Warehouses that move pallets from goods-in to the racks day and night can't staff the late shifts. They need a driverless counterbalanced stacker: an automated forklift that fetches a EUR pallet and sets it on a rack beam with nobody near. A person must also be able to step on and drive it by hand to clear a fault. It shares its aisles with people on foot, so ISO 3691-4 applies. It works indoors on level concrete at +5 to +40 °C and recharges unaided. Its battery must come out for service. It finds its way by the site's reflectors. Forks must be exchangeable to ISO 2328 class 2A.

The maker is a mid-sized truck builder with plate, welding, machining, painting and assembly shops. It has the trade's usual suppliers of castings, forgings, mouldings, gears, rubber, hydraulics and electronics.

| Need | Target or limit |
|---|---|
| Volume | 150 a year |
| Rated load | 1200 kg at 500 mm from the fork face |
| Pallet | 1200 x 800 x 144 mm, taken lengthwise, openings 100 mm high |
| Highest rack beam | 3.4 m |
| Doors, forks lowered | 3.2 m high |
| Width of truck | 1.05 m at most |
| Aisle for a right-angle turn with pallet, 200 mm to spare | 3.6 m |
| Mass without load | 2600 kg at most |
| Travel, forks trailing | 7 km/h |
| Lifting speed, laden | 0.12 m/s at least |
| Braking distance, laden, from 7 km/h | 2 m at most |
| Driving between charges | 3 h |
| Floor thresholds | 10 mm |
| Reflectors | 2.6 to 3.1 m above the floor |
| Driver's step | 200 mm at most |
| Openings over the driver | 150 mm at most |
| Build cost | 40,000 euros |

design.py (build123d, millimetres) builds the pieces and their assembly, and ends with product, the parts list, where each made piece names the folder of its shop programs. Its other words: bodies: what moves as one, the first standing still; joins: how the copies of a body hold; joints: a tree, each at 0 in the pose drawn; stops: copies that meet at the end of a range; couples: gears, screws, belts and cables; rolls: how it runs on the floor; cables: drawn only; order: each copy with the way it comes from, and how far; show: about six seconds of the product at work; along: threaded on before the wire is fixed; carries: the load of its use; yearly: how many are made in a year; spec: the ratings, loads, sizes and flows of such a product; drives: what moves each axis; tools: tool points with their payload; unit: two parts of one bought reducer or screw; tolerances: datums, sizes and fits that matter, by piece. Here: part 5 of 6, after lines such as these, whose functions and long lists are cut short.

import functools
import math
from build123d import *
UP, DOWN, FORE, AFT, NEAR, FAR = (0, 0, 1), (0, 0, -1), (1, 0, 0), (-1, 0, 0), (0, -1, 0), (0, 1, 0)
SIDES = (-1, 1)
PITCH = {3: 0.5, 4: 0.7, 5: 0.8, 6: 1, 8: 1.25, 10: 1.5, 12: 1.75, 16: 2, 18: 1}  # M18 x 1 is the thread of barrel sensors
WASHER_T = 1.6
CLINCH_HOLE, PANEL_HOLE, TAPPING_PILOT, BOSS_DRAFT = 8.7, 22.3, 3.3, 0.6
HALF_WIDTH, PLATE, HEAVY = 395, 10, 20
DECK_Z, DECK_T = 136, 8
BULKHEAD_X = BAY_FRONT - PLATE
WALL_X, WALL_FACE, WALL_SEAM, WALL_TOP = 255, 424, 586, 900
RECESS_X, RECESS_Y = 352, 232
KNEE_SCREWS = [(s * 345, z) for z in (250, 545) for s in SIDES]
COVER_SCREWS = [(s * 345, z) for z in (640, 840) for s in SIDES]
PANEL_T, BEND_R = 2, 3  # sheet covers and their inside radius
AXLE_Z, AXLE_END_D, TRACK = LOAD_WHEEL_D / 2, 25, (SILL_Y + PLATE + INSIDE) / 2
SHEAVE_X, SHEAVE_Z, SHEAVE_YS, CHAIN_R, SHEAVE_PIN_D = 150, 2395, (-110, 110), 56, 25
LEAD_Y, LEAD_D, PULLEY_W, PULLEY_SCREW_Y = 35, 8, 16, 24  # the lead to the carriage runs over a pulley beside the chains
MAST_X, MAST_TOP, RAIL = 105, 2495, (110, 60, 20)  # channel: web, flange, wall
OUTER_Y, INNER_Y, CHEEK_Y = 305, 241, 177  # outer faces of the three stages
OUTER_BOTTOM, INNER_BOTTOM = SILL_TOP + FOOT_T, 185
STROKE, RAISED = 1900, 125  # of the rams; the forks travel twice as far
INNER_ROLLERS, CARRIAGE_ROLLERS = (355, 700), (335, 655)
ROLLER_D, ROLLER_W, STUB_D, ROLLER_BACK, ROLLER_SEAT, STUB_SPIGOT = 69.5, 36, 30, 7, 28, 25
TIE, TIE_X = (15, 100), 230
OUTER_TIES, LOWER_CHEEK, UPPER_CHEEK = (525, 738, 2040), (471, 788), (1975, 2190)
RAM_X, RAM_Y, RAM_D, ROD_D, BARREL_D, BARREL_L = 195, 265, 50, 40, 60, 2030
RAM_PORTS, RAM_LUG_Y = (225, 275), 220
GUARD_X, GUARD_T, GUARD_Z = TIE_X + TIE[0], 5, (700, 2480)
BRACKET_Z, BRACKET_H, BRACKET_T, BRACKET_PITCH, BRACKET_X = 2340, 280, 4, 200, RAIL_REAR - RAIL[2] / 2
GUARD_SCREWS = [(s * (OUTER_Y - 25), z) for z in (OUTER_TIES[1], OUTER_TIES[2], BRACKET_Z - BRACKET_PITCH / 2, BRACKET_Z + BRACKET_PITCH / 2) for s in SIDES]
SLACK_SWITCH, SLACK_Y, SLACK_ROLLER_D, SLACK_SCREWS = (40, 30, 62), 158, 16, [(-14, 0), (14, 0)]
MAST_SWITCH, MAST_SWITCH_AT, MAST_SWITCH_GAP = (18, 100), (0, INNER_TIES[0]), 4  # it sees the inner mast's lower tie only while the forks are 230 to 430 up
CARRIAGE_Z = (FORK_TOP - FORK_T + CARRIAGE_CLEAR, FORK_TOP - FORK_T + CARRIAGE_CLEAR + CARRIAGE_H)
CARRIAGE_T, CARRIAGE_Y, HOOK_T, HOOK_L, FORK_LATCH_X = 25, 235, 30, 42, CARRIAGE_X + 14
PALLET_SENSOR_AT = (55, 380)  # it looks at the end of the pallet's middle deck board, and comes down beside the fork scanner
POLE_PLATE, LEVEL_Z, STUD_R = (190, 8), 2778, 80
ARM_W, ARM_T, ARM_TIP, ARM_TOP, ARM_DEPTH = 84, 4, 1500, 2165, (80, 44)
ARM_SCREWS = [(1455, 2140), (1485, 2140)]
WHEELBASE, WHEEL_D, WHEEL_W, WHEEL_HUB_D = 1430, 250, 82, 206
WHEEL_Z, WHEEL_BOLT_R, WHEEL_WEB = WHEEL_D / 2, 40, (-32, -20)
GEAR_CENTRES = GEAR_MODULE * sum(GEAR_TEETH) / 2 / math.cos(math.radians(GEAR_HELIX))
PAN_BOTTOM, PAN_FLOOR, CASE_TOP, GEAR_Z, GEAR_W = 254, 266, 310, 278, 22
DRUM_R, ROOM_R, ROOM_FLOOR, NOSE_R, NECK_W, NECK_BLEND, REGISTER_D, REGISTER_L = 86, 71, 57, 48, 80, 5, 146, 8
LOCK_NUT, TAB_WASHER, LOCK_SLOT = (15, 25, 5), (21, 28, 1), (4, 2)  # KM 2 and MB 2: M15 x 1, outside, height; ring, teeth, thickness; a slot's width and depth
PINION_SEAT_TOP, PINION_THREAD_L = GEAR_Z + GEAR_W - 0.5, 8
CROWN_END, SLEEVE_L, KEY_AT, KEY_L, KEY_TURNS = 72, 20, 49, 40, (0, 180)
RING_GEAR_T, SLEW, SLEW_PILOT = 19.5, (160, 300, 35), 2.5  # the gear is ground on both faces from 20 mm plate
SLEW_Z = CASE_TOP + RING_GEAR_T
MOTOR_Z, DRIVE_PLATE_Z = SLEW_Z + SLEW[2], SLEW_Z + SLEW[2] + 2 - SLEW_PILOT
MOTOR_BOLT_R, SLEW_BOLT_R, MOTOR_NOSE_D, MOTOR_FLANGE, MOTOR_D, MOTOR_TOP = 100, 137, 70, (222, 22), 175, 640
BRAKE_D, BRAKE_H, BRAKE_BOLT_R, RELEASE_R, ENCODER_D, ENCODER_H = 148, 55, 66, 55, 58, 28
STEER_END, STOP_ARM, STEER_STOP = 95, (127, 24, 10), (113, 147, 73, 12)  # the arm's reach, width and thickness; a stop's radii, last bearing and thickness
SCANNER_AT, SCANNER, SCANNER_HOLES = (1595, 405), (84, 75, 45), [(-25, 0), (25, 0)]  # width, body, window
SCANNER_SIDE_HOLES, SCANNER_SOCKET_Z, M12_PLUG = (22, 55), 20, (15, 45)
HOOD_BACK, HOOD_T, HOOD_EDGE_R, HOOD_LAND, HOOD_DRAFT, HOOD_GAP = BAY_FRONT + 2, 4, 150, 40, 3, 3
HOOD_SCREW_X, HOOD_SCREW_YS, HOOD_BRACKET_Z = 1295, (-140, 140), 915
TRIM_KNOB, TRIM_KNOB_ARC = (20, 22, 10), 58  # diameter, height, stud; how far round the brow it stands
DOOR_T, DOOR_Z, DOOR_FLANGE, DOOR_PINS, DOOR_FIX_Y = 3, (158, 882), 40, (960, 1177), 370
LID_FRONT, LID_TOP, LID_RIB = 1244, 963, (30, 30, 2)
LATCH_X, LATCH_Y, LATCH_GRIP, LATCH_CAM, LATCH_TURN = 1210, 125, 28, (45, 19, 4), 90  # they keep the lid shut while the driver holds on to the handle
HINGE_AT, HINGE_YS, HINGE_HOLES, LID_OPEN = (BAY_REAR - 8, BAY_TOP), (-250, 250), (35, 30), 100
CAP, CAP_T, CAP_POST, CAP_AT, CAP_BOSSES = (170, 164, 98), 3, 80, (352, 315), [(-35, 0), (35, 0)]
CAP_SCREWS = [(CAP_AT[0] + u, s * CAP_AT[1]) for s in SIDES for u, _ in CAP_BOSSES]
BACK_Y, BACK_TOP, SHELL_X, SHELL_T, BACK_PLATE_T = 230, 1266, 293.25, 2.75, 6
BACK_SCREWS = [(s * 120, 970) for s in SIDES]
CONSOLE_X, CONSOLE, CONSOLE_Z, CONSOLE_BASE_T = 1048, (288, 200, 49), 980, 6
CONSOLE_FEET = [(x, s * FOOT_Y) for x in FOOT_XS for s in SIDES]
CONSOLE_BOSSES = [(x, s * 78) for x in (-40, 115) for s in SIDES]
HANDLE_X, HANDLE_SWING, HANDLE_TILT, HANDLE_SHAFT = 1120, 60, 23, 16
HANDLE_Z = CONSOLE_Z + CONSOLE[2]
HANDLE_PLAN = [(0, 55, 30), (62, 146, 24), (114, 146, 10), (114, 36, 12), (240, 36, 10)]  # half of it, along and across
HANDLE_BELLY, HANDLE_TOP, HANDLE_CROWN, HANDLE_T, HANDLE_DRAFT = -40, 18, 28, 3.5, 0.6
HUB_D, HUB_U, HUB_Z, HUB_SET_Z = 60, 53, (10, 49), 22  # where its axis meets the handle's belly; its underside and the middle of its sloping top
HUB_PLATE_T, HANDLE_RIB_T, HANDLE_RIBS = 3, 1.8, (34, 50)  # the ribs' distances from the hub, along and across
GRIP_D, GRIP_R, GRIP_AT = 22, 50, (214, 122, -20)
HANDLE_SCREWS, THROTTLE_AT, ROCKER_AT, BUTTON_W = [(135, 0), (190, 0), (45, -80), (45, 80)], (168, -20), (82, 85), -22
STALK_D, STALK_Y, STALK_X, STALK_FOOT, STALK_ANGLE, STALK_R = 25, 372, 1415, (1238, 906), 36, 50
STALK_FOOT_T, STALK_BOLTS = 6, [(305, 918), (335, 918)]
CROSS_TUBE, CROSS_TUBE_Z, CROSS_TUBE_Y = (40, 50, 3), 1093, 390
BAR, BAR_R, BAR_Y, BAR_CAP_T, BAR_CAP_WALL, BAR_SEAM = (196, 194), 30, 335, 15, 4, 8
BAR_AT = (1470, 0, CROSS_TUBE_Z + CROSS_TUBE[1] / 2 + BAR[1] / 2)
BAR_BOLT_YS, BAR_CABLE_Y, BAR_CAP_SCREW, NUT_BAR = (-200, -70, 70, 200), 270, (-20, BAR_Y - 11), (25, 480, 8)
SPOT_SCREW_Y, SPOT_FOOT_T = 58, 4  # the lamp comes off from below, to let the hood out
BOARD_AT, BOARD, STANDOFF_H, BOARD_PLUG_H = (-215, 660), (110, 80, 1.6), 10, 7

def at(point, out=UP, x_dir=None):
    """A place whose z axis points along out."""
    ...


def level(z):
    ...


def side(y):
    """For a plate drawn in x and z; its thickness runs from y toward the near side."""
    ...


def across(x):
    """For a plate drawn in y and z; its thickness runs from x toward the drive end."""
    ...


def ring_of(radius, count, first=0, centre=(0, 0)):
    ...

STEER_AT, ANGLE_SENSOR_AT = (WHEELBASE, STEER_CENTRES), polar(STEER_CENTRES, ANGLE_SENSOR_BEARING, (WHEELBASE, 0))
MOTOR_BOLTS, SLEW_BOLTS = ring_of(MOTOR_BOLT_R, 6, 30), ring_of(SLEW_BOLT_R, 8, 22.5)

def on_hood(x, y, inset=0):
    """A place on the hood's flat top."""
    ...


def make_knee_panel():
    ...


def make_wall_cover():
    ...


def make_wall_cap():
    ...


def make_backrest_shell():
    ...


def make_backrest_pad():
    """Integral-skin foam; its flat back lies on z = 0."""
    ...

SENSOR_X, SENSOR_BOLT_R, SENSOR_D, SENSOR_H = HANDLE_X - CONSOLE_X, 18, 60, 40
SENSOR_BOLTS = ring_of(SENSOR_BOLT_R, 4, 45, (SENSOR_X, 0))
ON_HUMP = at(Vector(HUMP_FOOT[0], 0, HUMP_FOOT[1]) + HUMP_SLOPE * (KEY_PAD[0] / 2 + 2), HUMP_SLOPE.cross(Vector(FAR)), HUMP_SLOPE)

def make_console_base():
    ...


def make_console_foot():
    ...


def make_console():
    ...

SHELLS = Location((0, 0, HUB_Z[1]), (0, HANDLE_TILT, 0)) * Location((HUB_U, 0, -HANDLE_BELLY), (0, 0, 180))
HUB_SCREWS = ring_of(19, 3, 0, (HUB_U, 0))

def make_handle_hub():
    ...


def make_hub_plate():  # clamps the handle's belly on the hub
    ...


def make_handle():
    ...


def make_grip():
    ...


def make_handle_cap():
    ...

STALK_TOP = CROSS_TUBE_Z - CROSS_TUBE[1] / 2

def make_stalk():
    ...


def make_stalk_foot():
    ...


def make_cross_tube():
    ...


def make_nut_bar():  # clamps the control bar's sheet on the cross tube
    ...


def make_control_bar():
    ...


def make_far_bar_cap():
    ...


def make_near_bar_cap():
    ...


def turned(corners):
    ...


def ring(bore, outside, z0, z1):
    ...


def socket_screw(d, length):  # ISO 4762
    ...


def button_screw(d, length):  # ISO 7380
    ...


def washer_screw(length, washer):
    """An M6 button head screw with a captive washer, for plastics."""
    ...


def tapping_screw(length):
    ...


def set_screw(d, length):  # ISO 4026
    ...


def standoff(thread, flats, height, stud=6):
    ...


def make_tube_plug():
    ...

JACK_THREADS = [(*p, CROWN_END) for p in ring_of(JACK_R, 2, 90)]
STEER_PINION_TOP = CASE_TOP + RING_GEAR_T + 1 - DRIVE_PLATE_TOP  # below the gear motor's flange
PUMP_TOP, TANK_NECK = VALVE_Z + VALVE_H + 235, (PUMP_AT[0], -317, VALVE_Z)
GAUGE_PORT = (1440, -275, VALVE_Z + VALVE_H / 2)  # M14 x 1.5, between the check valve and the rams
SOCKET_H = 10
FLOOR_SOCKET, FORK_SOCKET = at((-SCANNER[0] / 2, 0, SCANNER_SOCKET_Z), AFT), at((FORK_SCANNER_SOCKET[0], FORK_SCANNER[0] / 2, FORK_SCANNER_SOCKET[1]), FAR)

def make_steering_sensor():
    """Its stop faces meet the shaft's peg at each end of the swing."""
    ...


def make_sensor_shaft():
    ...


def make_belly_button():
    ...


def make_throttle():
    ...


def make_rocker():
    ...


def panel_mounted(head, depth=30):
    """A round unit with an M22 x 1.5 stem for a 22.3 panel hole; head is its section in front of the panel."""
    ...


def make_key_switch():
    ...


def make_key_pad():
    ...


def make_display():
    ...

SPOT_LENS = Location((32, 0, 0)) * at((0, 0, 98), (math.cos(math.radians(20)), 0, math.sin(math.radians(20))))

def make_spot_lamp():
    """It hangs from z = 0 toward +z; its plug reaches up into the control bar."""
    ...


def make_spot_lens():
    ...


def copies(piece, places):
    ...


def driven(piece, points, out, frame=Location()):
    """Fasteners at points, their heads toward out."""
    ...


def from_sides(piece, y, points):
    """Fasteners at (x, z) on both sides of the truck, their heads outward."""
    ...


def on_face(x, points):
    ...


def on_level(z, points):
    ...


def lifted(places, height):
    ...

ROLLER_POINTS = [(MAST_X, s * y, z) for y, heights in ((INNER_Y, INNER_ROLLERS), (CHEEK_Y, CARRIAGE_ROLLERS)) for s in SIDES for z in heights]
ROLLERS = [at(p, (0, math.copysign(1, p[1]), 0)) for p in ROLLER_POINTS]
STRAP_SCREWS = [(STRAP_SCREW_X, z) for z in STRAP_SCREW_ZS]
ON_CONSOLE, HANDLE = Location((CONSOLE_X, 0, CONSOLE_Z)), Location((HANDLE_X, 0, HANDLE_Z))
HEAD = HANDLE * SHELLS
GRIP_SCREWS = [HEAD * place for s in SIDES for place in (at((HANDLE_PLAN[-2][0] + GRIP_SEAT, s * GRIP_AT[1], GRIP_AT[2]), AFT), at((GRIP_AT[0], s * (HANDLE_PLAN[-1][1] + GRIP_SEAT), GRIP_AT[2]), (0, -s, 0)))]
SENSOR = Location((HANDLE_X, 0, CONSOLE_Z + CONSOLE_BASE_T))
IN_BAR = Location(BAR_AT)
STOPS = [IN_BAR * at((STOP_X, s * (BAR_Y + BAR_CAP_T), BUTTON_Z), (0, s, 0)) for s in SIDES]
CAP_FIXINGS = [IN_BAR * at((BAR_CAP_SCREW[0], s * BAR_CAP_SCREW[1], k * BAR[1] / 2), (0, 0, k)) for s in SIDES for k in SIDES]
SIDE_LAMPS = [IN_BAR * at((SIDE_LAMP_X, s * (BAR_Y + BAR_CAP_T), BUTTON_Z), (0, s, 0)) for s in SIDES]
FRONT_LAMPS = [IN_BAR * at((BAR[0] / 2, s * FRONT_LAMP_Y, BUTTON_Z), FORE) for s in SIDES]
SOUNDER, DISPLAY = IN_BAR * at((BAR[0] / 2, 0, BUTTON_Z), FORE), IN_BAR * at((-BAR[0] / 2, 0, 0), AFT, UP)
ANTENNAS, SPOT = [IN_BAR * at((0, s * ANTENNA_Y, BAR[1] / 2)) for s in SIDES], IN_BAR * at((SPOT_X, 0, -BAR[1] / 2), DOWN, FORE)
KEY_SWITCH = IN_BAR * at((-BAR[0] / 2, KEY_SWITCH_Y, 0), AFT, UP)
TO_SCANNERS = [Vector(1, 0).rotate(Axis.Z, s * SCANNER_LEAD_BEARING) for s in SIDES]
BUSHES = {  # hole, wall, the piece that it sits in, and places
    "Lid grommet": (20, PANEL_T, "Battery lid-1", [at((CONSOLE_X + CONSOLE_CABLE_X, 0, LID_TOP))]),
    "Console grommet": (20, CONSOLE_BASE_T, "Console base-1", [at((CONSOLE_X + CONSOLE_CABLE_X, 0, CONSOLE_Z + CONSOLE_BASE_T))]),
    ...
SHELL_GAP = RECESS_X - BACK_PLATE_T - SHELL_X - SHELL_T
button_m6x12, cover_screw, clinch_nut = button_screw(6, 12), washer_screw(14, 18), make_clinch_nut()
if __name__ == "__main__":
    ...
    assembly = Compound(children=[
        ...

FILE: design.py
        *copies(clinch_nut, [on_hood(HOOD_SCREW_X, y) * at((0, 0, -HOOD_T - DOOR_T), DOWN) for y in HOOD_SCREW_YS]),  # Clinch nut
        *driven(clinch_nut, on_face(GUARD_X - BRACKET_T, sorted(GUARD_SCREWS[4:])), AFT),  # Clinch nut
        *from_sides(clinch_nut, ARM_T - ARM_W / 2, ARM_SCREWS),  # Clinch nut
        *from_sides(clinch_nut, BRACKET_T - OUTER_Y, STRAP_SCREWS)[::-1],  # Clinch nut
        *driven(clinch_nut, [(0, s * SPOT_SCREW_Y, -PANEL_T) for s in SIDES], DOWN, SPOT),  # Clinch nut
        Location() * make_knee_panel(),  # Knee panel-1
        Location() * make_wall_cover(),  # Wall cover-1
        *driven(button_m6x12, on_face(WALL_FACE, KNEE_SCREWS + COVER_SCREWS), FORE),  # Wall screw
        *copies(make_wall_cap(), [Location((CAP_AT[0], s * CAP_AT[1], WALL_TOP)) for s in SIDES]),  # Wall cap
        *driven(ring(8, 9, -12, 0), on_level(WALL_TOP + CAP_POST, CAP_SCREWS), DOWN),  # Cap insert
        *driven(standoff(8, 13, CAP_POST, 10), on_level(WALL_TOP + CAP_POST, CAP_SCREWS), DOWN),  # Cap standoff
        *driven(button_screw(8, 16), on_level(WALL_TOP - DECK_T, CAP_SCREWS), DOWN),  # Cap screw
        Location() * make_backrest_shell(),  # Backrest shell-1
        across(RECESS_X) * make_backrest_pad(),  # Backrest pad-1
        *driven(standoff(6, 10, SHELL_GAP), on_face(RECESS_X - BACK_PLATE_T, BACK_SCREWS), AFT),  # Shell standoff
        *driven(cover_screw, on_face(SHELL_X, BACK_SCREWS), AFT),  # Shell screw
        # hand control
        ON_CONSOLE * make_console_base(),  # Console base-1
        ON_CONSOLE * make_console(),  # Console-1
        ON_CONSOLE * ON_HUMP * make_key_pad(),  # Key pad-1
        *driven(make_console_foot(), on_level(LID_TOP - CONSOLE_Z, CONSOLE_FEET), UP, ON_CONSOLE),  # Console foot
        *driven(socket_screw(6, 30), on_level(LID_TOP - PANEL_T - LID_RIB[2] - CONSOLE_Z, CONSOLE_FEET), DOWN, ON_CONSOLE),  # Foot screw
        *driven(tapping_screw(38), CONSOLE_BOSSES, DOWN, ON_CONSOLE),  # Console screw
        SENSOR * make_steering_sensor(),  # Handle sensor body-1
        SENSOR * make_sensor_shaft(),  # Handle sensor shaft-1
        *driven(socket_screw(4, 12), SENSOR_BOLTS, DOWN, ON_CONSOLE),  # Sensor screw
        HANDLE * make_handle_hub(),  # Handle hub-1
        HANDLE * at((HANDLE_SHAFT / 2 - 2 + 20, 0, HUB_SET_Z), FORE) * set_screw(8, 20),  # Hub set screw-1
        HEAD * make_handle(),  # Handle-1
        HEAD * level(HANDLE_BELLY + HANDLE_T) * make_hub_plate(),  # Hub plate-1
        *driven(button_screw(5, 16), on_level(HANDLE_BELLY + HANDLE_T + HUB_PLATE_T, HUB_SCREWS), UP, HEAD),  # Hub screw
        *copies(make_grip(), [HEAD * Location((0, 0, GRIP_AT[2]), (90 - 90 * s, 0, 0)) for s in SIDES]),  # Grip
        *copies(washer_screw(16, 15), GRIP_SCREWS),  # Grip screw
        HEAD * make_handle_cap(),  # Handle cap-1
        *driven(tapping_screw(16), on_level(-HANDLE_T, HANDLE_SCREWS), DOWN, HEAD),  # Handle screw
        HEAD * at((HANDLE_PLAN[-1][0], 0, BUTTON_W), FORE, FAR) * make_belly_button(),  # Reversing button-1
        *copies(make_throttle(), [HEAD * at((THROTTLE_AT[0], s * HANDLE_PLAN[-1][1], THROTTLE_AT[1]), (0, s, 0), UP) for s in SIDES]),  # Thumb throttle
        *copies(make_rocker(), [HEAD * Location((ROCKER_AT[0], s * ROCKER_AT[1], HANDLE_TOP)) for s in SIDES]),  # Lift rocker
        # control bar
        *copies(make_stalk(), [side(s * STALK_Y) for s in SIDES]),  # Stalk
        *copies(make_stalk_foot(), [at((BULKHEAD_X, 0, 0), AFT, NEAR), across(BULKHEAD_X - STALK_FOOT_T)]),  # Stalk foot
        *driven(socket_screw(8, 16), [(BULKHEAD_X - STALK_FOOT_T, s * y, z) for s in SIDES for y, z in STALK_BOLTS], AFT),  # Stalk screw
        Location((STALK_X, 0, CROSS_TUBE_Z)) * make_cross_tube(),  # Cross tube-1
        *copies(make_tube_plug(), [at((STALK_X, s * CROSS_TUBE_Y, CROSS_TUBE_Z), (0, s, 0), FORE) for s in SIDES]),  # Tube plug
        IN_BAR * make_control_bar(),  # Control bar-1
        IN_BAR * Location((STALK_X - BAR_AT[0], 0, PANEL_T - BAR[1] / 2)) * make_nut_bar(),  # Nut bar-1
        *driven(socket_screw(6, 12), [(STALK_X, y, STALK_TOP + CROSS_TUBE[1] - CROSS_TUBE[2]) for y in BAR_BOLT_YS], DOWN),  # Bar screw
        IN_BAR * Location((0, -BAR_Y, 0)) * make_near_bar_cap(),  # Near bar cap-1
        IN_BAR * Location((0, BAR_Y, 0)) * make_far_bar_cap(),  # Far bar cap-1

        *copies(ring(4, 5, -4, 0), lifted(CAP_FIXINGS, -PANEL_T - 0.25)),  # Bar cap insert
        *copies(button_screw(4, 8), CAP_FIXINGS),  # Bar cap screw
        *copies(ring(PANEL_HOLE, 62, 0, 1), STOPS),  # Stop legend
        *copies(panel_mounted([(14.75, 0), (14.75, 11), (0, 11)], 45), lifted(STOPS, 1)),  # Stop button body
        *copies(turned([(0, 11), (9, 11), (9, 20), (19, 20, 1.5), (19, 38, 9), (0, 38)]), lifted(STOPS, 1)),  # Stop button head
        *copies(panel_mounted([(22, 0), (22, 20, 12), (0, 20)]), SIDE_LAMPS + FRONT_LAMPS),  # Warning lamp
        SOUNDER * panel_mounted([(30, 0), (30, 18, 4), (0, 18)]),  # Sounder-1
        DISPLAY * make_display(),  # Display-1
        KEY_SWITCH * make_key_switch(),  # Key switch-1
        *copies(panel_mounted([(30, 0), (26, 20, 10), (0, 20)], 20), ANTENNAS),  # Radio antenna
        SPOT * make_spot_lamp(),  # Blue spot lamp-1
        SPOT * SPOT_LENS * make_spot_lens(),  # Spot lens-1
        *driven(button_m6x12, [(0, s * SPOT_SCREW_Y, SPOT_FOOT_T) for s in SIDES], UP, SPOT),  # Lamp screw
        *copies(ring(22, 29, -6, 0), lifted(STOPS + SIDE_LAMPS, -BAR_CAP_WALL) + lifted(FRONT_LAMPS + [SOUNDER, DISPLAY, *ANTENNAS, KEY_SWITCH], -PANEL_T)),  # Panel nut
    ])


# ================================================================ product
BLACK, ORANGE, GREY, ZINC, STEEL = "#2b2c2e paint", "#e8602c paint", "#3d3f42 paint", "zinc steel", "ground steel"
S235, S355, C45, DC01 = "mild steel S235", "structural steel S355", "steel C45", "steel DC01"


def made(material, finish, *names):
    return {name: {"folder": name.lower().replace(" ", "_"), "material": material, "finish": finish} for name in names}


def standard(size, finish, *names):
    return {name: {"bought": size, "finish": finish} for name in names}


def bought(name, material, finish, grams, *threads, **more):
    return {"bought": name, "material": material, "finish": finish, "grams": grams, **({"threads": [t for group in threads for t in group]} if threads else {}), **more}


def nuts(d, points, way, depth, male=False, pitch=None):
    """Threads of a bought unit, from points along way."""
    return [{"male": male, "d": d, "pitch": pitch or PITCH[d], "from": list(Vector(*p)), "to": list(Vector(*p) + Vector(way) * depth)} for p in points]


def stem(depth):
    return nuts(22, [(0, 0, 0)], DOWN, depth, True, 1.5)


def m12_socket(place):
    return nuts(12, [place.position], place.z_axis.direction, SOCKET_H, True, 1)


def n(name, *numbers):
    """Copies by number; one number alone counts them."""
    return [f"{name}-{k}" for k in (range(1, numbers[0] + 1) if len(numbers) == 1 else numbers)]


def ones(*names):
    return [f"{name}-1" for name in names]


MOTOR, STEER_MOTOR = "induction motor 24 V 2.6 kW, 3000 rpm, 8.3 N m, with bearings, oil seal and an O-ring on its spigot", "planetary gear motor 24 V 400 W, 40:1, 75 rpm, 43 N m, with encoder"
RAM, PUMP = "hydraulic cylinder, single acting, ram 40 x 1900, 200 bar, with hose-burst valve", "hydraulic power pack 24 V 3 kW, 11 l/min, relief 140 bar, check and proportional lowering valves, 7 l tank"
BEVEL, SLEWING = "spiral bevel gearbox set 7:43, lapped pair", "ball slewing ring bearing 160 x 300 x 37, sealed"
BRAKE, ENCODER = "spring-applied brake 24 V 41 W, bore 25, adjustable to 32 N m, set to 28 N m, with hand release", "hollow-shaft safety encoder 58 mm, 24 V, two channels, two outputs"
ROLLER, HINGE = "mast roller bearing 30 x 69.5 x 36, sealed, static 60 kN", "steel one-way torque hinge 100 x 84, 15 N m against closing, stops at 100 degrees"
WHEEL_BEARING, SPOT_LAMP = "ball bearing 6308-2RS, 40 x 90 x 23", "blue LED spot lamp 24 V 10 W with its bracket and plug"
FORK, FORK_LATCH = "forged sensor fork arm ISO 2330, 100 x 45 x 1150, class 2A, 1250 kg at 500, with a photoelectric tip sensor 24 V", "sprung fork latch pin M20 x 1.5"
LOAD_TYRE, DRIVE_TYRE = "press-on band tyre 140 x 120, bore 106 H7, cast polyurethane 95 Shore A, 1900 kg", "press-on band tyre 250 x 82, bore 206 H7, cast polyurethane 93 Shore A, 1500 kg"
ANGLE_ENCODER = "absolute multi-turn safety encoder 24 V, two channels, with a backlash-free measuring pinion, module 3, 18 teeth"
PULLEY, ROLLER_TRACK = "cable pulley 104 with ball bearing and bracket", "battery roller track 700 x 52 x 32, eight steel rollers on needle bearings, 600 kg"
CONNECTOR, PINION_BEARING = "flat battery connector 450 A, two poles and four pilot contacts, keyed, for 70 mm2", "taper roller bearing 30204, 20 x 47 x 15.25"
FLOOR_SCANNER, TIP_SENSOR = "safety laser scanner 24 V 4 W, 270 degrees", "obstacle laser scanner 24 V 4 W"
FLAT_SCANNER = "flat safety laser scanner 24 V 4 W, 270 degrees, protective field 3 m"
NAVIGATOR, STOP = "navigation laser scanner 24 V 10 W, 360 degrees", "emergency stop button 22 mm, 38 mm head, twist release, 2 NC"
LATCH = "quarter-turn latch 22 mm with slotted insert, detents and a steel cam 45, grip 28, adjustable"
HAND_SENSOR = "steering sensor 24 V, two channels, with bearings, wired hollow shaft, centring spring and stops at 60 degrees"
SCANNER_THREADS = nuts(6, SCANNER_HOLES, UP, 10) + [t for s in SIDES for t in nuts(6, [(0, s * SCANNER[0] / 2, z) for z in SCANNER_SIDE_HOLES], (0, -s, 0), 10)]

pieces = {
    **made(S355, BLACK, "Side plate", "Toe plate", "Door post", "Inner sill", "Mast seat", "Front tie", "Deck", "Wall plate", "Wall top", "Backrest plate", "Mast support", "Rear bulkhead", "Front bulkhead", "Drive bracket",
           "Bumper floor", "Guard top", "Outer rail", "Mast foot", "Mast pad", "Boom pad", "Lower cheek", "Upper cheek", "Outer tie", "Anchor shelf", "Inner rail", "Inner tie", "Head plate", "Sheave lug",
           "Carriage plate", "Carriage cheek", "Anchor bar", "Drive plate", "Boom side", "Stalk foot"),
    **made(S235, BLACK, "Toe cover", "Panel post", "Door bar", "Skirt", "Guard wrap", "Bumper plate", "Floor counterweight", "Wall counterweight", "Bay counterweight", "Boom bow", "Boom tube", "Roof bar", "Front roof bar", "Pole",
           "Pole plate", "Levelling plate", "Boom arm", "Arm flange", "Tip cheek", "Stalk", "Cross tube", "Console base", "Hood bracket", "Battery stop", "Hood guide", "Nut bar", "Hub plate", "Scanner lid", "Scanner bracket"),
    **made(S235, "#70747a paint", "Guard bracket", "Bracket strap"), **made(DC01, GREY, "Battery door", "Knee panel"), **made(DC01, BLACK, "Wall cover", "Control bar"), **made(DC01, ORANGE, "Battery lid"), **made(S235, ORANGE, "Lid rib"),
    **made(S355, BLACK, "Roller stub"), **made(S355, "blackened steel", "Axle", "Axle keeper", "Bearing retainer", "Stop arm", "Steering stop"),
    **made("galvanised steel DX51D", ZINC, "Pad shim"), **made("phosphor bronze", "bronze", "Slide plug"),
    **made(C45, "blackened steel", "Load wheel hub", "Sheave", "Steering gear", "Sheave pin"),
    **made("free-cutting steel 11SMnPb30", "blackened steel", "Wheel sleeve", "Sheave sleeve", "Crown sleeve", "Pinion sleeve", "Cup spacer", "End washer", "Console foot"),
    **made("case-hardening steel 16MnCr5", STEEL, "Motor pinion", "Helical wheel", "Steering pinion"),
    **made("alloy steel 42CrMo4", STEEL, "Wheel shaft"), **made("cast iron", "grey cast iron", "Gear case", "Case cover", "Drive wheel hub"),
    **made("rubber NBR", "#3a3a3a rubber", "Mat", "Pump pad"), **made("foam", "#333436 plastic", "Backrest pad"),
    **made("ABS", "#e8602c plastic", "Hood", "Backrest shell", "Wall cap"), **made("PC", "clear", "Mast guard"), **made("aluminium 5052-H32", "aluminium", "Controller panel"), **made("FR4", "green plastic", "Signal board"),
    **made("ABS", "#3d3f42 plastic", "Hood trim", "Console"), **made("PC-ABS", "#2b2c2e plastic", "Handle", "Near bar cap", "Far bar cap"), **made("PC-ABS", "#c4c6c9 plastic", "Handle cap"),
    **made("aluminium 6061-T6", BLACK, "Handle hub"), **made("aluminium 6061-T4", BLACK, "Grip"),
    **standard("ISO7380 M5x10", ZINC, "Unit screw"), **standard("ISO7380 M6x16", ZINC, "Retaining screw", "End screw", "Fork scanner screw"),
    **standard("ISO7380 M6x12", "blackened steel", "Scanner screw", "Scanner lid screw", "Hood bracket screw", "Door screw", "Hinge screw", "Wall screw", "Lamp screw"), **standard("ISO7380 M6x12", ZINC, "Tip screw", "Strap screw"),
    **{name: bought(f"button head screw M6 x {length} with captive washer {washer}", "steel", finish, 7, nuts(6, [(0, 0, 0)], DOWN, length - WASHER_T, True))
       for name, length, washer, finish in (("Hood screw", 14, 18, "blackened steel"), ("Shell screw", 14, 18, "blackened steel"), ("Guard screw", 16, 18, ZINC), ("Grip screw", 16, 15, ZINC),
                                            ("Latch screw", 12, 15, ZINC))},
    **standard("ISO7380 M8x10", ZINC, "Rail screw"), **standard("ISO7380 M8x12", ZINC, "Keeper screw"), **standard("ISO7380 M8x16", "blackened steel", "Bumper screw", "Cap screw"), **standard("INSERT M8x12", "brass", "Cap insert"),
    **standard("ISO7380 M10x30", "blackened steel", "Boom screw"), **standard("ISO7380 M10x45", "blackened steel", "Mast screw"),
    **standard("ISO4017 M8x16", ZINC, "Bracket bolt"), **standard("ISO4017 M8x16", "blackened steel", "Arm bolt"), **standard("ISO4017 M10x12", ZINC, "Oil plug"), **standard("ISO4017 M8x60", ZINC, "Stop bolt"),
    **standard("ISO4017 M10x30", ZINC, "Ram bolt", "Boom bolt"), **standard("ISO4017 M12x25", ZINC, "Shaft bolt", "Wheel bolt"), **standard("ISO4017 M12x40", ZINC, "Drive plate bolt"),
    **standard("ISO4017 M12x45", "blackened steel", "Rod bolt"), **standard("ISO4017 M16x35", ZINC, "Counterweight bolt"),
    **standard("ISO4762 M3x6", ZINC, "Board screw"), **standard("ISO4762 M4x12", ZINC, "Encoder screw", "Sensor screw"), **standard("ISO4762 M5x30", ZINC, "Switch screw"),
    **standard("ISO4762 M4x35", ZINC, "Fan screw"), **standard("ISO4762 M6x16", ZINC, "Navigation screw"), **standard("ISO4762 M6x20", ZINC, "Cover screw"), **standard("ISO4762 M6x30", ZINC, "Foot screw"),
    **standard("ISO4762 M6x12", "blackened steel", "Bar screw"), **standard("ISO4762 M6x65", ZINC, "Brake screw"), **standard("ISO4762 M8x16", ZINC, "Panel screw", "Stalk screw"),
    **standard("ISO4762 M8x20", ZINC, "Pulley screw", "Scanner bracket screw"), **standard("ISO4762 M8x25", ZINC, "Steering motor screw"), **standard("ISO4762 M8x90", ZINC, "Pump screw"), **standard("ISO4762 M10x25", ZINC, "Case screw"),
    **standard("ISO4762 M10x45", "blackened steel", "Slewing screw"), **standard("ISO4762 M10x70", ZINC, "Motor screw"), **standard("ISO4762 M10x80", ZINC, "Stop arm screw"),
    "Plug set screw": bought("self-locking set screw ISO 4026 M10 x 20 with a polyamide patch DIN 267-28", "steel", "blackened steel", 9, nuts(10, [(0, 0, 0)], DOWN, 20, male=True)),
    **standard("ISO4026 M8x20", "blackened steel", "Hub set screw"), **standard("ISO7380 M5x16", ZINC, "Hub screw", "Angle sensor screw"), **standard("ISO7380 M4x8", "blackened steel", "Bar cap screw"), **standard("INSERT M4x4", "brass", "Bar cap insert"),
    **standard("TAPPING 4.2x16", "blackened steel", "Handle screw"), **standard("TAPPING 4.2x38", "blackened steel", "Console screw"), **standard("ROD M8x70", "blackened steel", "Levelling stud"),
    **standard("ISO4032 M8", "blackened steel", "Levelling nut"), **standard("ISO4032 M16", ZINC, "Anchor nut"), **standard("CLINCH M6", ZINC, "Clinch nut"),
    **standard("ISO2338 8x20", STEEL, "Case dowel", "Slewing dowel"), "Mast dowel": bought("dowel pin ISO 8735 16 x 45, tapped to be drawn", "steel", "blackened steel", 62), "Door pin": bought("grooved pin ISO 8740 10 x 28", "steel", STEEL, 17),
    "Support washer": bought("support washer DIN 988 25 x 35 x 2", "spring steel", STEEL, 7),
    **{name: bought(f"shim ring DIN 988 {size}", "spring steel", STEEL, grams) for name, size, grams in (("Wheel washer", "40 x 50 x 2", 11), ("Bearing shim", "50 x 62 x 0.5", 4), ("Crown shim", "40 x 50 x 0.5", 3),
                                                                                                              ("Pinion shim", "20 x 28 x 0.5", 1))},
    "Pinion nut": bought("slotted lock nut DIN 981 KM 2, M15 x 1", "steel", STEEL, 10, nuts(LOCK_NUT[0], [(0, 0, 0)], UP, LOCK_NUT[2], False, 1)), "Tab washer": bought("tab washer DIN 5406 MB 2", "steel", STEEL, 2.5),
    "Plug seal": bought("sealing ring DIN 7603 A 10 x 14 x 1", "copper", "copper", 0.6), "Pump spacer": bought("spacer sleeve 8.4 x 12 x 5", S235, ZINC, 2),
    "Latch housing": bought(LATCH, "zinc", BLACK, 50, stem(LATCH_GRIP - 0.1)), "Latch insert": bought(LATCH, "zinc", BLACK, 32, nuts(6, [(0, 0, 0.2 - LATCH_GRIP - LATCH_CAM[2])], UP, 12)),
    "Latch cam": bought(LATCH, "steel", ZINC, 30), "Latch nut": bought("lock nut M22 x 1.5, sold with its latch", "steel", ZINC, 8, nuts(22, [(0, 0, 0)], UP, 4, False, 1.5)),
    "Key pad": bought("self-adhesive PIN key pad 24 V, CAN", "PC", "black plastic", 15), "Stalk bush": bought("rubber cable bush for a 20 mm bore", "rubber", "black rubber", 2),
    "Trim knob": bought("knob 20 mm with a steel stud M6 x 10", "PA6", "black plastic", 9, nuts(6, [(0, 0, 0)], DOWN, TRIM_KNOB[2], True)),
    "Shaft washer": bought("large washer ISO 7093 M12", S235, ZINC, 22),
    "Breather": bought("gearbox breather valve M8, opens at 0.1 bar, with sealant on its thread", "brass", "brass", 12, nuts(8, [(0, 0, 0)], DOWN, 8, True)),
    "Wire eye": bought("eye bolt M6", "steel", ZINC, 12, nuts(6, [(0, 0, 0)], DOWN, 12, True)),
    "Pin circlip": bought("shaft circlip DIN 471 25 x 1.2", "spring steel", "blackened steel", 2, flexible=True),
    "Roller circlip": bought("shaft circlip DIN 471 30 x 1.5", "spring steel", "blackened steel", 3, flexible=True),
    "Wheel key": bought("parallel key DIN 6885 A 12 x 8 x 40", C45, STEEL, 28),
    "Board standoff": bought("male-female hexagon standoff M3 x 10 + 6", "brass", "brass", 2, nuts(3, [(0, 0, STANDOFF_H)], DOWN, 7), nuts(3, [(0, 0, 0)], DOWN, 6, True)),
    "Cap standoff": bought("male-female hexagon standoff M8 x 80 + 10", S235, ZINC, 85, nuts(8, [(0, 0, CAP_POST)], DOWN, 17), nuts(8, [(0, 0, 0)], DOWN, 10, True)),
    "Shell standoff": bought("male-female hexagon standoff M6 x 50 + 6", S235, ZINC, 32, nuts(6, [(0, 0, SHELL_GAP)], DOWN, 13), nuts(6, [(0, 0, 0)], DOWN, 6, True)),
    "Panel nut": bought("panel nut M22 x 1.5", "PA6", "grey plastic", 4, nuts(22, [(0, 0, 0)], DOWN, 6, False, 1.5)),
    **{f"{name} nut": bought("lock nut M18 x 1, sold with its sensor", "brass", "chrome", 6, nuts(18, [(0, 0, 0)], UP, 4)) for name in ("Pallet sensor", "Mast switch")},
    **{name: bought(f"rubber grommet for a {hole} mm hole, {wall} mm wall", "rubber", "black rubber", round(hole * (wall + 6) / 150, 1)) for name, (hole, wall, _, _) in BUSHES.items()},
    "Tube plug": bought("ribbed tube plug 40 x 50", "HDPE", "black plastic", 12),
    "Shaft seal": bought("rotary shaft seal 50 x 72 x 8, type AS, nbr", "rubber", "black rubber", 37), "Cover seal": bought("O-ring 140 x 3, NBR", "rubber NBR", "black rubber", 4),
    "Hub bearing inner ring": bought("ball bearing 6305-2RS, 25 x 62 x 17", "bearing steel", STEEL, 75), "Hub bearing outer ring": bought("ball bearing 6305-2RS, 25 x 62 x 17", "bearing steel", STEEL, 155),
    "Load bearing inner ring": bought(WHEEL_BEARING, "bearing steel", STEEL, 210), "Load bearing outer ring": bought(WHEEL_BEARING, "bearing steel", STEEL, 430),
    "Load tyre": bought(LOAD_TYRE, "polyurethane", "#d9862b plastic", 830), "Load tyre band": bought(LOAD_TYRE, "steel", "blackened steel", 970),
    "Drive tyre": bought(DRIVE_TYRE, "polyurethane", "#d9862b plastic", 1340), "Drive tyre band": bought(DRIVE_TYRE, "steel", "blackened steel", 1700),
    "Pinion bearing inner ring": bought(PINION_BEARING, "bearing steel", STEEL, 80), "Pinion bearing outer ring": bought(PINION_BEARING, "bearing steel", STEEL, 40),
    "Wheel bearing cone": bought("taper roller bearing 32008, 40 x 68 x 19", "bearing steel", STEEL, 180), "Wheel bearing cup": bought("taper roller bearing 32008, 40 x 68 x 19", "bearing steel", STEEL, 90),
    "Cover bearing cone": bought("taper roller bearing 30206, 30 x 62 x 17.25", "bearing steel", STEEL, 155), "Cover bearing cup": bought("taper roller bearing 30206, 30 x 62 x 17.25", "bearing steel", STEEL, 75),
    "Mast roller inner ring": bought(ROLLER, "bearing steel", STEEL, 180), "Mast roller outer ring": bought(ROLLER, "bearing steel", STEEL, 620),
    "Slewing ring inner": bought(SLEWING, "bearing steel", STEEL, 5900), "Slewing ring outer": bought(SLEWING, "bearing steel", STEEL, 7400, nuts(10, on_level(SLEW[2] + 2, SLEW_BOLTS), DOWN, SLEW[2])),
    "Bevel pinion": bought(BEVEL, "case-hardening steel 16MnCr5", STEEL, 300, nuts(LOCK_NUT[0], [(0, 0, PINION_SEAT_TOP)], UP, PINION_THREAD_L, True, 1)),
    "Crown wheel": bought(BEVEL, "case-hardening steel 16MnCr5", STEEL, 1600, nuts(8, JACK_THREADS, DOWN, CROWN_END - ROOM_FLOOR - 3)),
    "Traction motor stator": bought(MOTOR, "aluminium", "aluminium", 19000, nuts(6, on_level(MOTOR_TOP, ring_of(BRAKE_BOLT_R, 3, 60)), DOWN, 14)),
    "Traction motor rotor": bought(MOTOR, "steel", STEEL, 9000, nuts(6, [(0, 0, GEAR_Z - 0.5)], UP, 16)),
    "Brake body": bought(BRAKE, S235, ZINC, 3800, nuts(4, on_level(BRAKE_H, ring_of(36, 2, 90)), DOWN, 10)), "Brake disc": bought(BRAKE, "steel", "black plastic", 415),
    "Motor encoder body": bought(ENCODER, "aluminium", "black plastic", 150), "Motor encoder hub": bought(ENCODER, "steel", STEEL, 30),
    "Steering motor case": bought(STEER_MOTOR, "steel", "#6f757c paint", 8000), "Steering motor shaft": bought(STEER_MOTOR, "steel", STEEL, 350, nuts(6, [(0, 0, STEER_PINION_TOP - RING_GEAR_T + 0.5)], UP, 16)),
    "Steering angle sensor": bought(ANGLE_ENCODER, "aluminium", "black plastic", 650), "Measuring pinion": bought(ANGLE_ENCODER, "acetal (POM)", "white plastic", 90),
    **{f"{name} fork": bought(FORK, "alloy steel 42CrMo4", BLACK, 52000, nuts(20, [(FORK_LATCH_X, 0, CARRIAGE_Z[1] + HOOK_T)], DOWN, HOOK_T, False, 1.5)) for name in ("Near", "Far")},
    "Fork latch": bought(FORK_LATCH, "steel", "blackened steel", 130, nuts(20, [(0, 0, 0)], DOWN, HOOK_T - 4, True, 1.5)),
    "Pulley bracket": bought(PULLEY, "steel", ZINC, 440), "Lead pulley": bought(PULLEY, "PA6", "black plastic", 210),
    "Battery rail": bought(ROLLER_TRACK, "steel", ZINC, 1900), "Battery roller": bought(ROLLER_TRACK, "steel", STEEL, 160),
    **{f"{name} ram barrel": bought(RAM, "steel", BLACK, 15000, nuts(10, [(TIE_X - RAM_X, s * (RAM_Y - RAM_LUG_Y), OUTER_TIES[2] - OUTER_BOTTOM)], AFT, 20)) for name, s in (("Near", 1), ("Far", -1))},
    "Ram rod": bought(RAM, "steel", "chrome", 21000, nuts(12, [(0, 0, 0)], DOWN, 26)),
    "Chain anchor": bought("leaf chain anchor bolt M16 for BL534, with its pin and split pin", "steel", "blackened steel", 220, nuts(16, [(0, 0, 30)], DOWN, 74, True)),
    "Power pack": bought(PUMP, "steel", "#6f757c paint", 16500, nuts(60, [TANK_NECK], UP, 14, False, 2), nuts(14, [GAUGE_PORT], AFT, 14, False, 1.5)), "Oil tank": bought(PUMP, "HDPE", "white plastic", 7000, nuts(60, [TANK_NECK], UP, 12, True, 2)),
    "Pressure sensor": bought("pressure transmitter 0 to 250 bar, 24 V, two channels, M14 x 1.5 with its seal", "stainless steel 304", "stainless steel", 110, nuts(14, [(0, 0, 0)], DOWN, 12, True, 1.5)),
    "Battery": bought("traction battery 24 V 400 Ah, lithium iron phosphate, sealed, with its protection circuit, thermistors and CAN, in a ballasted steel tray", "steel", "#1f2022 paint", 390000),
    "Drive controller": bought("traction and pump controller 24 V, 320 A and 270 A, key input, two coil outputs, CAN", "aluminium", "black plastic", 3200),
    "Main contactor": bought("two contactors in series on one base, 24 V, each 400 A and 800 A for a minute, with mirror contacts", "PA6", "black plastic", 1900),
    "Main fuse": bought("fuse block with a 400 A main fuse, a 125 A charging fuse and a 15 A control fuse", "PA6", "grey plastic", 260), "Steering fuse": bought("fuse holder with a 50 A fuse", "PA6", "grey plastic", 60),
    "Charging collector": bought("charging collector 24 V 100 A, two sprung brushes, dead until its relay finds the charger's pilot signal", "PA6", "grey plastic", 1400),
    "Steering controller": bought("steering controller 24 V 50 A, key input, CAN", "aluminium", "black plastic", 900),
    "Safety controller": bought("safety controller 24 V 8 W, two channels, speed monitor, CAN", "PC", "yellow plastic", 750), "Converter": bought("isolated DC/DC converter 24 V to 24 V, 200 W", "aluminium", "aluminium", 700),
    "Key relay": bought("key relay unit 24 V 30 A with a pre-charge resistor of 22 ohm 50 W and its diode", "aluminium", "aluminium", 280),
    "Key switch": bought("key switch 22 mm, 24 V, three positions: off, manual, automatic", "zinc", "chrome", 70, stem(45)),
    "Safety input module": bought("safety input module 24 V 3 W, two channels, safety CAN", "PC", "yellow plastic", 450),
    "Mast switch": bought("inductive safety sensor M18, 24 V, two channels, 1 to 8 mm", "brass", "chrome", 110, nuts(MAST_SWITCH[0], [(0, 0, 0)], UP, MAST_SWITCH[1] - 10, True)),
    "Vehicle computer": bought("vehicle computer 24 V 25 W, CAN and Ethernet", "aluminium", "aluminium", 2000),
    "Battery socket": bought(CONNECTOR, "PC", "red plastic", 330), "Battery plug": bought(CONNECTOR, "PC", "red plastic", 300),
    "Height encoder": bought("draw-wire safety encoder 3 m, absolute, 24 V, two channels", "aluminium", "blue plastic", 480),
    "Slack chain switch": bought("roller lever limit switch 24 V, positive opening", "zinc", "yellow plastic", 210, nuts(5, SLACK_SCREWS, UP, 12)),
    "Lead tensioner": bought("spring tensioner with a grip for an 8 mm lead, 25 mm travel", "PA6", "black plastic", 90), "Junction box": bought("junction box 24 V for three sensors, M12 sockets", "PA6", "grey plastic", 110),
    "Fan": bought("axial fan 80 x 80 x 25, 24 V 2 W, 64 m3/h", "PBT", "black plastic", 85), "Foot switch": bought("safety switching mat 24 V, 459 x 764 x 3, two channels, live to its edges, self-adhesive", "rubber", "#303030 rubber", 1500),
    "Floor scanner body": bought(FLOOR_SCANNER, "aluminium", "#e6c21a paint", 560, SCANNER_THREADS, m12_socket(FLOOR_SOCKET)), "Floor scanner window": bought(FLOOR_SCANNER, "PC", "black plastic", 110),
    "Fork scanner body": bought(FLAT_SCANNER, "aluminium", "#e6c21a paint", 560, nuts(6, SCANNER_HOLES, UP, 12), m12_socket(FORK_SOCKET)), "Fork scanner window": bought(FLAT_SCANNER, "PC", "black plastic", 110),
    "Scanner plug": bought("M12 plug, keyed, 8 poles, moulded on its lead", "TPU", "black plastic", 15, nuts(12, [(0, 0, 0)], UP, SOCKET_H + 1, False, 1)),
    "Obstacle scanner body": bought(TIP_SENSOR, "aluminium", BLACK, 560, SCANNER_THREADS), "Obstacle scanner window": bought(TIP_SENSOR, "PC", "black plastic", 110),
    "Navigation scanner base": bought(NAVIGATOR, "aluminium", "#2ba6de paint", 450, nuts(6, ring_of(34, 3, 60), UP, 10)),
    "Navigation scanner neck": bought(NAVIGATOR, "aluminium", GREY, 200), "Navigation scanner head": bought(NAVIGATOR, "PC", "#8c1620 plastic", 150),
    "Fork tip sensor": bought(FORK, "brass", "chrome", 25), "Pallet sensor": bought("ultrasonic sensor M18, 24 V", "brass", "chrome", 60, nuts(18, [(0, 0, 0)], UP, 50, True)),
    "Hinge fixed leaf": bought(HINGE, "steel", BLACK, 260), "Hinge moving leaf": bought(HINGE, "steel", BLACK, 180),
    "Handle sensor body": bought(HAND_SENSOR, "aluminium", "aluminium", 350, nuts(4, ring_of(SENSOR_BOLT_R, 4, 45), UP, 10)), "Handle sensor shaft": bought(HAND_SENSOR, "steel", STEEL, 120),
    "Reversing button": bought("snap-in reversing switch 24 V with red pad", "PA6", "#d8281e plastic", 50), "Thumb throttle": bought("thumb throttle switch 24 V", "PA6", "#55585c plastic", 25),
    "Lift rocker": bought("proportional rocker switch 24 V", "PA6", "black plastic", 12),
    "Stop legend": bought("yellow legend plate 62 mm for a stop button", "PC", "#f2c81e plastic", 4),
    "Stop button body": bought(STOP, "PA6", "black plastic", 42, stem(45)), "Stop button head": bought(STOP, "PA6", "#d8281e plastic", 12),
    "Warning lamp": bought("LED signal lamp 24 V 2 W, amber", "PC", "#f7c21e plastic", 35, stem(30)), "Sounder": bought("sounder 24 V 2 W with a white status light", "PC", "#d0d2d4 plastic", 60, stem(30)),
    "Display": bought("touch display 7 inch with wireless LAN, 24 V 7 W, for a 22 mm hole", "PC", "black plastic", 450, stem(25)), "Radio antenna": bought("wireless LAN puck antenna", "ASA", "black plastic", 60, stem(20)),
    "Blue spot lamp": bought(SPOT_LAMP, "aluminium", BLACK, 570), "Spot lens": bought(SPOT_LAMP, "PC", "#6fb4dc plastic", 30),
    "Pallet": bought("EUR pallet 1200 x 800", "pine", "pine", 25000, prop=True), "Cartons": bought("96 cartons, stacked and wrapped", "card", "white paint", 50000, prop=True),
}
pieces["Pole plate"]["threads"] = nuts(8, ring_of(STUD_R, 3), UP, POLE_PLATE[1])
pieces["Wall plate"]["threads"] = nuts(MAST_SWITCH[0], [MAST_SWITCH_AT], UP, PLATE)
pieces["Carriage plate"]["threads"] = nuts(18, [(*PALLET_SENSOR_AT, 0)], UP, CARRIAGE_T)


def roller_parts(numbers):
    return [f"{name}-{k}" for k in numbers for name in ("Roller stub", "Slide plug", "Plug set screw", "Mast roller inner ring", "Roller circlip")]


def outer_rings(bearing, k):
    return n(f"{bearing} outer ring", 2 * k - 1, 2 * k)


bodies = {
    "frame": ["Deck-1"],
    "steering unit": ones("Gear case", "Case cover", "Cover seal", "Bearing shim", "Shaft seal", "Wheel bearing cup", "Cover bearing cup", "Steering gear", "Slewing ring inner", "Traction motor stator", "Brake body", "Motor encoder body")
    + ones("Breather", "Cup spacer", "Bearing retainer", "Stop arm") + n("Stop arm screw", 3)
    + n("Oil plug", 2) + n("Plug seal", 2) + n("Cover screw", 6) + n("Pinion bearing outer ring", 2) + n("Retaining screw", 4) + n("Case screw", 6) + n("Case dowel", 2) + n("Motor screw", 3) + n("Brake screw", 3) + n("Encoder screw", 2),
    "drive wheel": ones("Wheel shaft", "Crown shim", "Wheel bearing cone", "Cover bearing cone", "Crown wheel", "Crown sleeve", "Shaft washer", "Shaft bolt", "Drive wheel hub", "Drive tyre", "Drive tyre band") + n("Wheel key", 2) + n("Wheel bolt", 5),
    "bevel shaft": ones("Bevel pinion", "Pinion shim", "Pinion sleeve", "Helical wheel", "Tab washer", "Pinion nut") + n("Pinion bearing inner ring", 2),
    "rotor": ones("Traction motor rotor", "Motor pinion", "End washer", "End screw", "Brake disc", "Motor encoder hub"),
    "steering pinion": ones("Steering motor shaft", "Steering pinion") + ["End washer-2", "End screw-2"],
    "measuring pinion": ["Measuring pinion-1"], "lead pulley": ["Lead pulley-1"],
    **{f"load wheel {k}": [f"Load wheel hub-{k}", f"Load tyre-{k}", f"Load tyre band-{k}"] + outer_rings("Load bearing", k) for k in (1, 2)},
    "inner mast": n("Inner rail", 2) + n("Inner tie", 2) + ones("Head plate", "Pulley bracket", "Wire eye") + n("Sheave lug", 4) + n("Sheave pin", 2) + n("Pin circlip", 2) + n("Sheave sleeve", 2) + n("Ram rod", 2) + n("Rod bolt", 2)
    + n("Pulley screw", 2) + n("Hub bearing inner ring", 4) + n("Support washer", 4) + roller_parts(range(1, 5)),
    **{f"sheave {k}": [f"Sheave-{k}"] + outer_rings("Hub bearing", k) for k in (1, 2)},
    "carriage": ones("Carriage plate", "Anchor bar", "Near fork", "Far fork", "Pallet sensor", "Pallet sensor nut", "Junction box", "Pallet", "Cartons") + n("Carriage cheek", 2) + n("Fork latch", 2) + n("Fork tip sensor", 2)
    + n("Unit screw", 27, 28) + n("Chain anchor", 3, 4) + n("Anchor nut", 3, 4, 7, 8) + roller_parts(range(5, 9)),
    **{f"roller {k}": [f"Mast roller outer ring-{k}"] for k in range(1, 9)},
    "lid": ones("Battery lid", "Lid grommet", "Console grommet", "Console base", "Console", "Key pad", "Handle sensor body") + n("Hinge moving leaf", 2) + n("Hinge screw", 5, 6, 7, 8) + n("Clinch nut", 4) + n("Console foot", 4) + n("Foot screw", 4)
    + n("Console screw", 4) + n("Sensor screw", 4) + n("Lid rib", 2) + n("Latch housing", 2) + n("Latch nut", 2),
    **{f"latch {k}": [f"Latch {name}-{k}" for name in ("insert", "cam", "screw")] for k in (1, 2)},
    "handle": ones("Handle sensor shaft", "Handle hub", "Hub plate", "Hub set screw", "Handle", "Handle cap", "Reversing button") + n("Hub screw", 3) + n("Grip", 2) + n("Grip screw", 4) + n("Handle screw", 4)
    + n("Thumb throttle", 2) + n("Lift rocker", 2),
}


def hinge(name, on, point, axis, moves=None, **more):
    return {"name": name, "type": "hinge", "on": on, "moves": moves or name, "at": list(point), "axis": list(axis), **more}


TRAVEL = [-RAISED, STROKE - RAISED]
# The mast is bolted fast, without tilt or side shift, so that the navigation scanner on its boom stays level
joints = [
    hinge("steering", "frame", (WHEELBASE, 0, SLEW_Z + SLEW[2] / 2), UP, "steering unit", range=[-STEER_END, STEER_END]),  # the controller keeps 5 degrees off the stops
    hinge("traction", "steering unit", (WHEELBASE, 0, WHEEL_Z), FAR, "drive wheel"),
    hinge("bevel shaft", "steering unit", (WHEELBASE, GEAR_CENTRES, PAN_BOTTOM), UP), hinge("rotor", "steering unit", (WHEELBASE, 0, MOTOR_Z), UP),
    hinge("steering pinion", "frame", (*STEER_AT, DRIVE_PLATE_Z), UP), hinge("measuring pinion", "frame", (*ANGLE_SENSOR_AT, DRIVE_PLATE_Z), UP),
    *[hinge(f"load wheel {k}", "frame", (0, s * TRACK, AXLE_Z), FAR) for k, s in enumerate(SIDES, 1)],
    {"name": "lift", "type": "slide", "on": "frame", "moves": "inner mast", "at": [MAST_X, 0, INNER_ROLLERS[1]], "axis": list(UP), "range": TRAVEL},
    {"name": "carriage", "type": "slide", "on": "inner mast", "moves": "carriage", "at": [MAST_X, 0, CARRIAGE_ROLLERS[1]], "axis": list(UP), "range": TRAVEL},
    *[hinge(f"sheave {k}", "inner mast", (SHEAVE_X, y, SHEAVE_Z), FAR) for k, y in enumerate(SHEAVE_YS, 1)], hinge("lead pulley", "inner mast", (SHEAVE_X, LEAD_Y, SHEAVE_Z), FAR),
    *[hinge(f"roller {k}", "inner mast" if k < 5 else "carriage", (place * level(ROLLER_BACK + ROLLER_SEAT / 2)).position, FAR) for k, place in enumerate(ROLLERS, 1)],
    # the lid asks 23 N m at most, and its two hinges hold 30: it stays wherever it is let go
    hinge("lid", "frame", (HINGE_AT[0], 0, HINGE_AT[1]), NEAR, range=[0, LID_OPEN], holds_by=ones("Hinge fixed leaf", "Hinge moving leaf"), after={f"latch {k}": LATCH_TURN for k in (1, 2)}),
    *[hinge(f"latch {k}", "lid", (LATCH_X, s * LATCH_Y, LID_TOP - LATCH_GRIP / 2), (0, 0, s), range=[0, LATCH_TURN], holds_by=[f"Latch housing-{k}", f"Latch insert-{k}"]) for k, s in enumerate(SIDES, 1)],
    # the sensor's own spring returns the handle to the middle; it keeps no other setting
    hinge("handle", "lid", (HANDLE_X, 0, HANDLE_Z - 20), UP, range=[-HANDLE_SWING, HANDLE_SWING], holds_by=ones("Handle sensor body", "Handle sensor shaft")),
]


def join(how, *pairs):
    return [[a, b, how] for a, b in pairs]


def each_side(*pairs):
    """Pairs that stand on both sides; a name without a number takes the side's."""
    return [tuple(name if name[-1].isdigit() else f"{name}-{k}" for name in pair) for k in (1, 2) for pair in pairs]

joins = [
    # MAG fillet welds
    *join("weld", *each_side(("Inner sill", "Deck-1"), ("Side plate", "Deck-1"), ("Inner sill", "Front tie-1"), ("Mast seat", "Toe plate"), ("Mast seat", "Inner sill"), ("Toe cover", "Toe plate"),
                             ("Toe plate", "Side plate"), ("Toe plate", "Deck-1"), ("Mast support", "Toe plate"), ("Door post", "Front bulkhead-1"),
                             ("Toe cover", "Inner sill"), ("Mast support", "Mast seat"), ("Mast support", "Wall plate-1"), ("Side plate", "Rear bulkhead-1"), ("Side plate", "Front bulkhead-1"),
                             ("Door bar", "Rear bulkhead-1"), ("Door bar", "Front bulkhead-1"), ("Drive bracket", "Front bulkhead-1"), ("Bumper floor", "Drive bracket"),
                             ("Bumper floor", "Skirt-1"), ("Side plate", "Skirt-1"), ("Guard top", "Skirt-1"), ("Guard wrap", "Guard top"), ("Axle", "Axle keeper"),
                             ("Outer rail", "Mast foot"), ("Outer rail", "Lower cheek"), ("Outer rail", "Upper cheek"), ("Lower cheek", "Outer tie-1"), ("Lower cheek", "Outer tie-2"), ("Upper cheek", "Outer tie-3"),
                             ("Inner rail", "Inner tie-1"), ("Inner rail", "Inner tie-2"), ("Inner rail", "Head plate-1"), ("Carriage cheek", "Carriage plate-1"), ("Carriage cheek", "Anchor bar-1"),
                             ("Boom side", "Boom bow-1"), ("Boom side", "Boom tube-2"), ("Stalk", "Stalk foot"), ("Stalk", "Cross tube-1"), ("Hood guide", "Front bulkhead-1"), ("Lid rib", "Battery lid-1")),
          ("Wall plate-1", "Deck-1"), ("Wall top-1", "Wall plate-1"), ("Backrest plate-1", "Wall top-1"), ("Rear bulkhead-1", "Deck-1"), ("Front bulkhead-1", "Deck-1"),
          ("Bay counterweight-1", "Rear bulkhead-1"), ("Wall counterweight-1", "Front bulkhead-1"), ("Bay counterweight-1", "Deck-1"), ("Wall counterweight-1", "Deck-1"),
          *[(bar, tube) for bar in n("Roof bar", 4) for tube in n("Boom tube", 2)], ("Anchor shelf-1", "Outer tie-3"), ("Boom tube-1", "Boom bow-1"), ("Front roof bar-1", "Boom bow-1"), ("Pole-1", "Boom tube-1"),
          ("Pole plate-1", "Pole-1"), ("Boom arm-1", "Arm flange-1"), ("Nut bar-1", "Control bar-1"), *[(post, "Wall plate-1") for post in n("Panel post", 8)], *[(lug, "Head plate-1") for lug in n("Sheave lug", 4)],
          *[(f"{name} pad-{k + 1}", f"Outer rail-{k // 2 + 1}") for name in ("Mast", "Boom") for k in range(4)],
          *[(f"Roller stub-{k + 1}", f"{'Inner rail' if k < 4 else 'Carriage cheek'}-{k // 2 % 2 + 1}") for k in range(8)]),
    *join("glue", ("Mat-1", "Foot switch-1"), ("Foot switch-1", "Deck-1"), ("Backrest pad-1", "Backrest plate-1"), ("Hood trim-1", "Hood-1"), ("Key pad-1", "Console-1")),
    *join("press", *[(race, f"{host}-{k}") for bearing, host in (("Load bearing", "Load wheel hub"), ("Hub bearing", "Sheave")) for k in (1, 2) for race in outer_rings(bearing, k)],
          *each_side(("Pinion bearing inner ring", "Bevel pinion-1"), ("Load tyre band", "Load wheel hub"), ("Case dowel", "Gear case-1"), ("Tube plug", "Cross tube-1"),
                     ("Wheel key", "Wheel shaft-1"), ("Stalk bush", "Stalk")),
          ("Drive tyre band-1", "Drive wheel hub-1"), ("Slewing dowel-1", "Slewing ring outer-1"), *zip(n("Mast dowel", 4), n("Mast support", 1, 1, 2, 2)),
          *[(f"Cap insert-{k + 1}", f"Wall cap-{k // 2 + 1}") for k in range(4)], *zip(n("Bar cap insert", 4), ones("Near bar cap") * 2 + ones("Far bar cap") * 2),
          ("Shaft seal-1", "Gear case-1"), ("Wheel bearing cup-1", "Gear case-1"), ("Wheel bearing cone-1", "Wheel shaft-1"), ("Cover bearing cone-1", "Wheel shaft-1"),
          *[(bush, host) for name, (_, _, host, places) in BUSHES.items() for bush in n(name, len(places))],
          *[(pin, "Deck-1") for pin in n("Door pin", 4)],
          *zip(n("Clinch nut", 20), ["Battery lid-1"] * 4 + ["Hood bracket-1"] * 2 + n("Guard bracket", 1, 1, 2, 2) + ["Boom arm-1"] * 4 + n("Guard bracket", 1, 1, 2, 2) + ["Control bar-1"] * 2)),
    *join("snap", *each_side(("Thumb throttle", "Handle-1"), ("Lift rocker", "Handle cap-1")), ("Reversing button-1", "Handle-1")),
    *join("rests", *[("Battery-1", roller) for roller in n("Battery roller", 16)], ("Cartons-1", "Pallet-1")),
]


# ---------------------------------------------------------------- order of assembly
def put(names, way=None, travel=60):
    return {"put": [names] if isinstance(names, str) else names, **({"from": list(way), "travel": travel} if way else {})}


def led(names, *moves):
    """A step of several straight moves, from its place outward."""
    return {**put(names), "path": [list(move) for move in moves]}


def group(name, *steps):
    return {"group": name, "steps": list(steps)}


def sideways(name, each=1, travel=60, inward=False, first=1):
    """The near copies from the near side, then the far ones from the far side."""
    return [put([f"{name}-{first + k * each + i}" for i in range(each)], (0, -s if inward else s, 0), travel) for k, s in enumerate(SIDES)]


def hub_group(name, k, core, spacer, bearing, washer):
    """A wheel or sheave with its bearings, what lies between them, and its washers."""
    rings = lambda i: [f"{bearing} inner ring-{i}", f"{bearing} outer ring-{i}"]
    return group(name, *core, put(rings(2 * k - 1), NEAR, 30), put(spacer, FAR, 110), put(rings(2 * k), FAR, 30), put(f"{washer}-{2 * k - 1}", NEAR, 10), put(f"{washer}-{2 * k}", FAR, 10))


def rollers(first):
    steps = []
    for k in range(first, first + 4):
        way = (0, math.copysign(1, ROLLER_POINTS[k - 1][1]), 0)
        steps += [put([f"Mast roller inner ring-{k}", f"Mast roller outer ring-{k}"], way, 40), put(f"Roller circlip-{k}", way, 20), put(f"Plug set screw-{k}", -Vector(way)), put(f"Slide plug-{k}", way, 20)]
    return steps


def with_nut(device, place, nut, inward, *first):
    out = place.z_axis.direction
    return [*first, put(device, out, 60), led(f"Panel nut-{nut}", out * -45, *([inward] if inward else []))]


TILT_UP, TILT_ALONG = SHELLS.z_axis.direction, SHELLS.x_axis.direction
# Screws in the drive unit, on the mast and boom and in the handle are set with threadlocker, which also seals those that pass through the gear case's lid.
# The lid lies on flange sealant, and the case is filled to its upper plug. Neither compounds nor oil are pieces
order = [
    # the chassis is welded and coated, and gets its pins and grommets
    put("Deck-1"), put(n("Inner sill", 2), DOWN, 200), put("Front tie-1", UP, 150), put("Wall plate-1", UP), put("Rear bulkhead-1", UP), put("Front bulkhead-1", FORE),
    put(ones("Bay counterweight", "Wall counterweight"), UP, 820), put(n("Mast seat", 2), UP), put(n("Toe cover", 2), UP), put(n("Door bar", 2), UP),
    *sideways("Side plate"), *sideways("Toe plate"), *sideways("Door post"), put(n("Mast support", 2), UP, 760),
    put(n("Panel post", 8), FORE), put("Wall top-1", UP), put("Backrest plate-1", UP), put(n("Drive bracket", 2), FORE), put(n("Bumper floor", 2), DOWN), put("Skirt-1", UP, 400), put(n("Hood guide", 2), FORE),
    *sideways("Guard top", travel=200), *sideways("Guard wrap", travel=200), put(n("Door pin", 4), UP), put("Wall grommet-1", AFT, 20), put(n("Bulkhead grommet", 2), FORE, 20),
    put(n("Tie grommet", 2), AFT, 30), *[put(f"Skirt grommet-{k}", way, 20) for k, way in enumerate(TO_SCANNERS, 1)],
    # floor counterweight, roller tracks, collector and load wheels
    put("Floor counterweight-1", DOWN, 100), put(n("Counterweight bolt", 4), UP), put("Deck grommet-1", UP, 20),
    *[put([f"Battery rail-{k}", *n("Battery roller", *range(8 * k - 7, 8 * k + 1))], UP) for k in (1, 2)], put(n("Rail screw", 4), UP), put("Charging collector-1", UP, 400), put(n("Unit screw", 29, 30), UP),
    *[step for k, s in enumerate(SIDES, 1) for step in (
        hub_group(f"load wheel {k}", k, [put(f"Load wheel hub-{k}"), put([f"Load tyre-{k}", f"Load tyre band-{k}"], NEAR, 130)], f"Wheel sleeve-{k}", "Load bearing", "Wheel washer"),
        put(f"@load wheel {k}", DOWN, 160),
        group(f"axle {k}", put(f"Axle-{k}"), put(f"Axle keeper-{k}", (0, -s, 0), 20)), put(f"@axle {k}", (0, -s, 0), 160), put(f"Keeper screw-{k}", (0, -s, 0), 30))],
    # the drive unit is built on its plate
    group("bevel shaft", put("Bevel pinion-1"), put("Pinion shim-1", UP, 110), put(ones("Pinion bearing inner ring", "Pinion bearing outer ring"), UP, 110), put("Pinion sleeve-1", UP, 100), put("Cup spacer-1", UP, 100),
          put(["Pinion bearing inner ring-2", "Pinion bearing outer ring-2"], UP, 60)),
    group("drive wheel", put("Drive wheel hub-1"), put(ones("Drive tyre", "Drive tyre band"), NEAR, 90)),
    group("cover", put("Case cover-1"), put("Cover seal-1", NEAR, 30), put("Bearing shim-1", NEAR, 30), put("Plug seal-1", FAR, 10), put("Oil plug-1", FAR, 30)),
    group("traction motor", put(ones("Traction motor stator", "Traction motor rotor")), put("Motor pinion-1", DOWN, 40), put("End washer-1", DOWN, 10), put("End screw-1", DOWN, 30)),
    group("steering motor", put(ones("Steering motor case", "Steering motor shaft")), put("Steering pinion-1", DOWN, 40), put("End washer-2", DOWN, 10), put("End screw-2", DOWN, 30)),
    # the dowel is pressed in on the bench, with the anvil under the outer ring, so that the balls take none of the force
    group("slewing ring", put(ones("Slewing ring outer", "Slewing ring inner")), put("Slewing dowel-1", UP)),
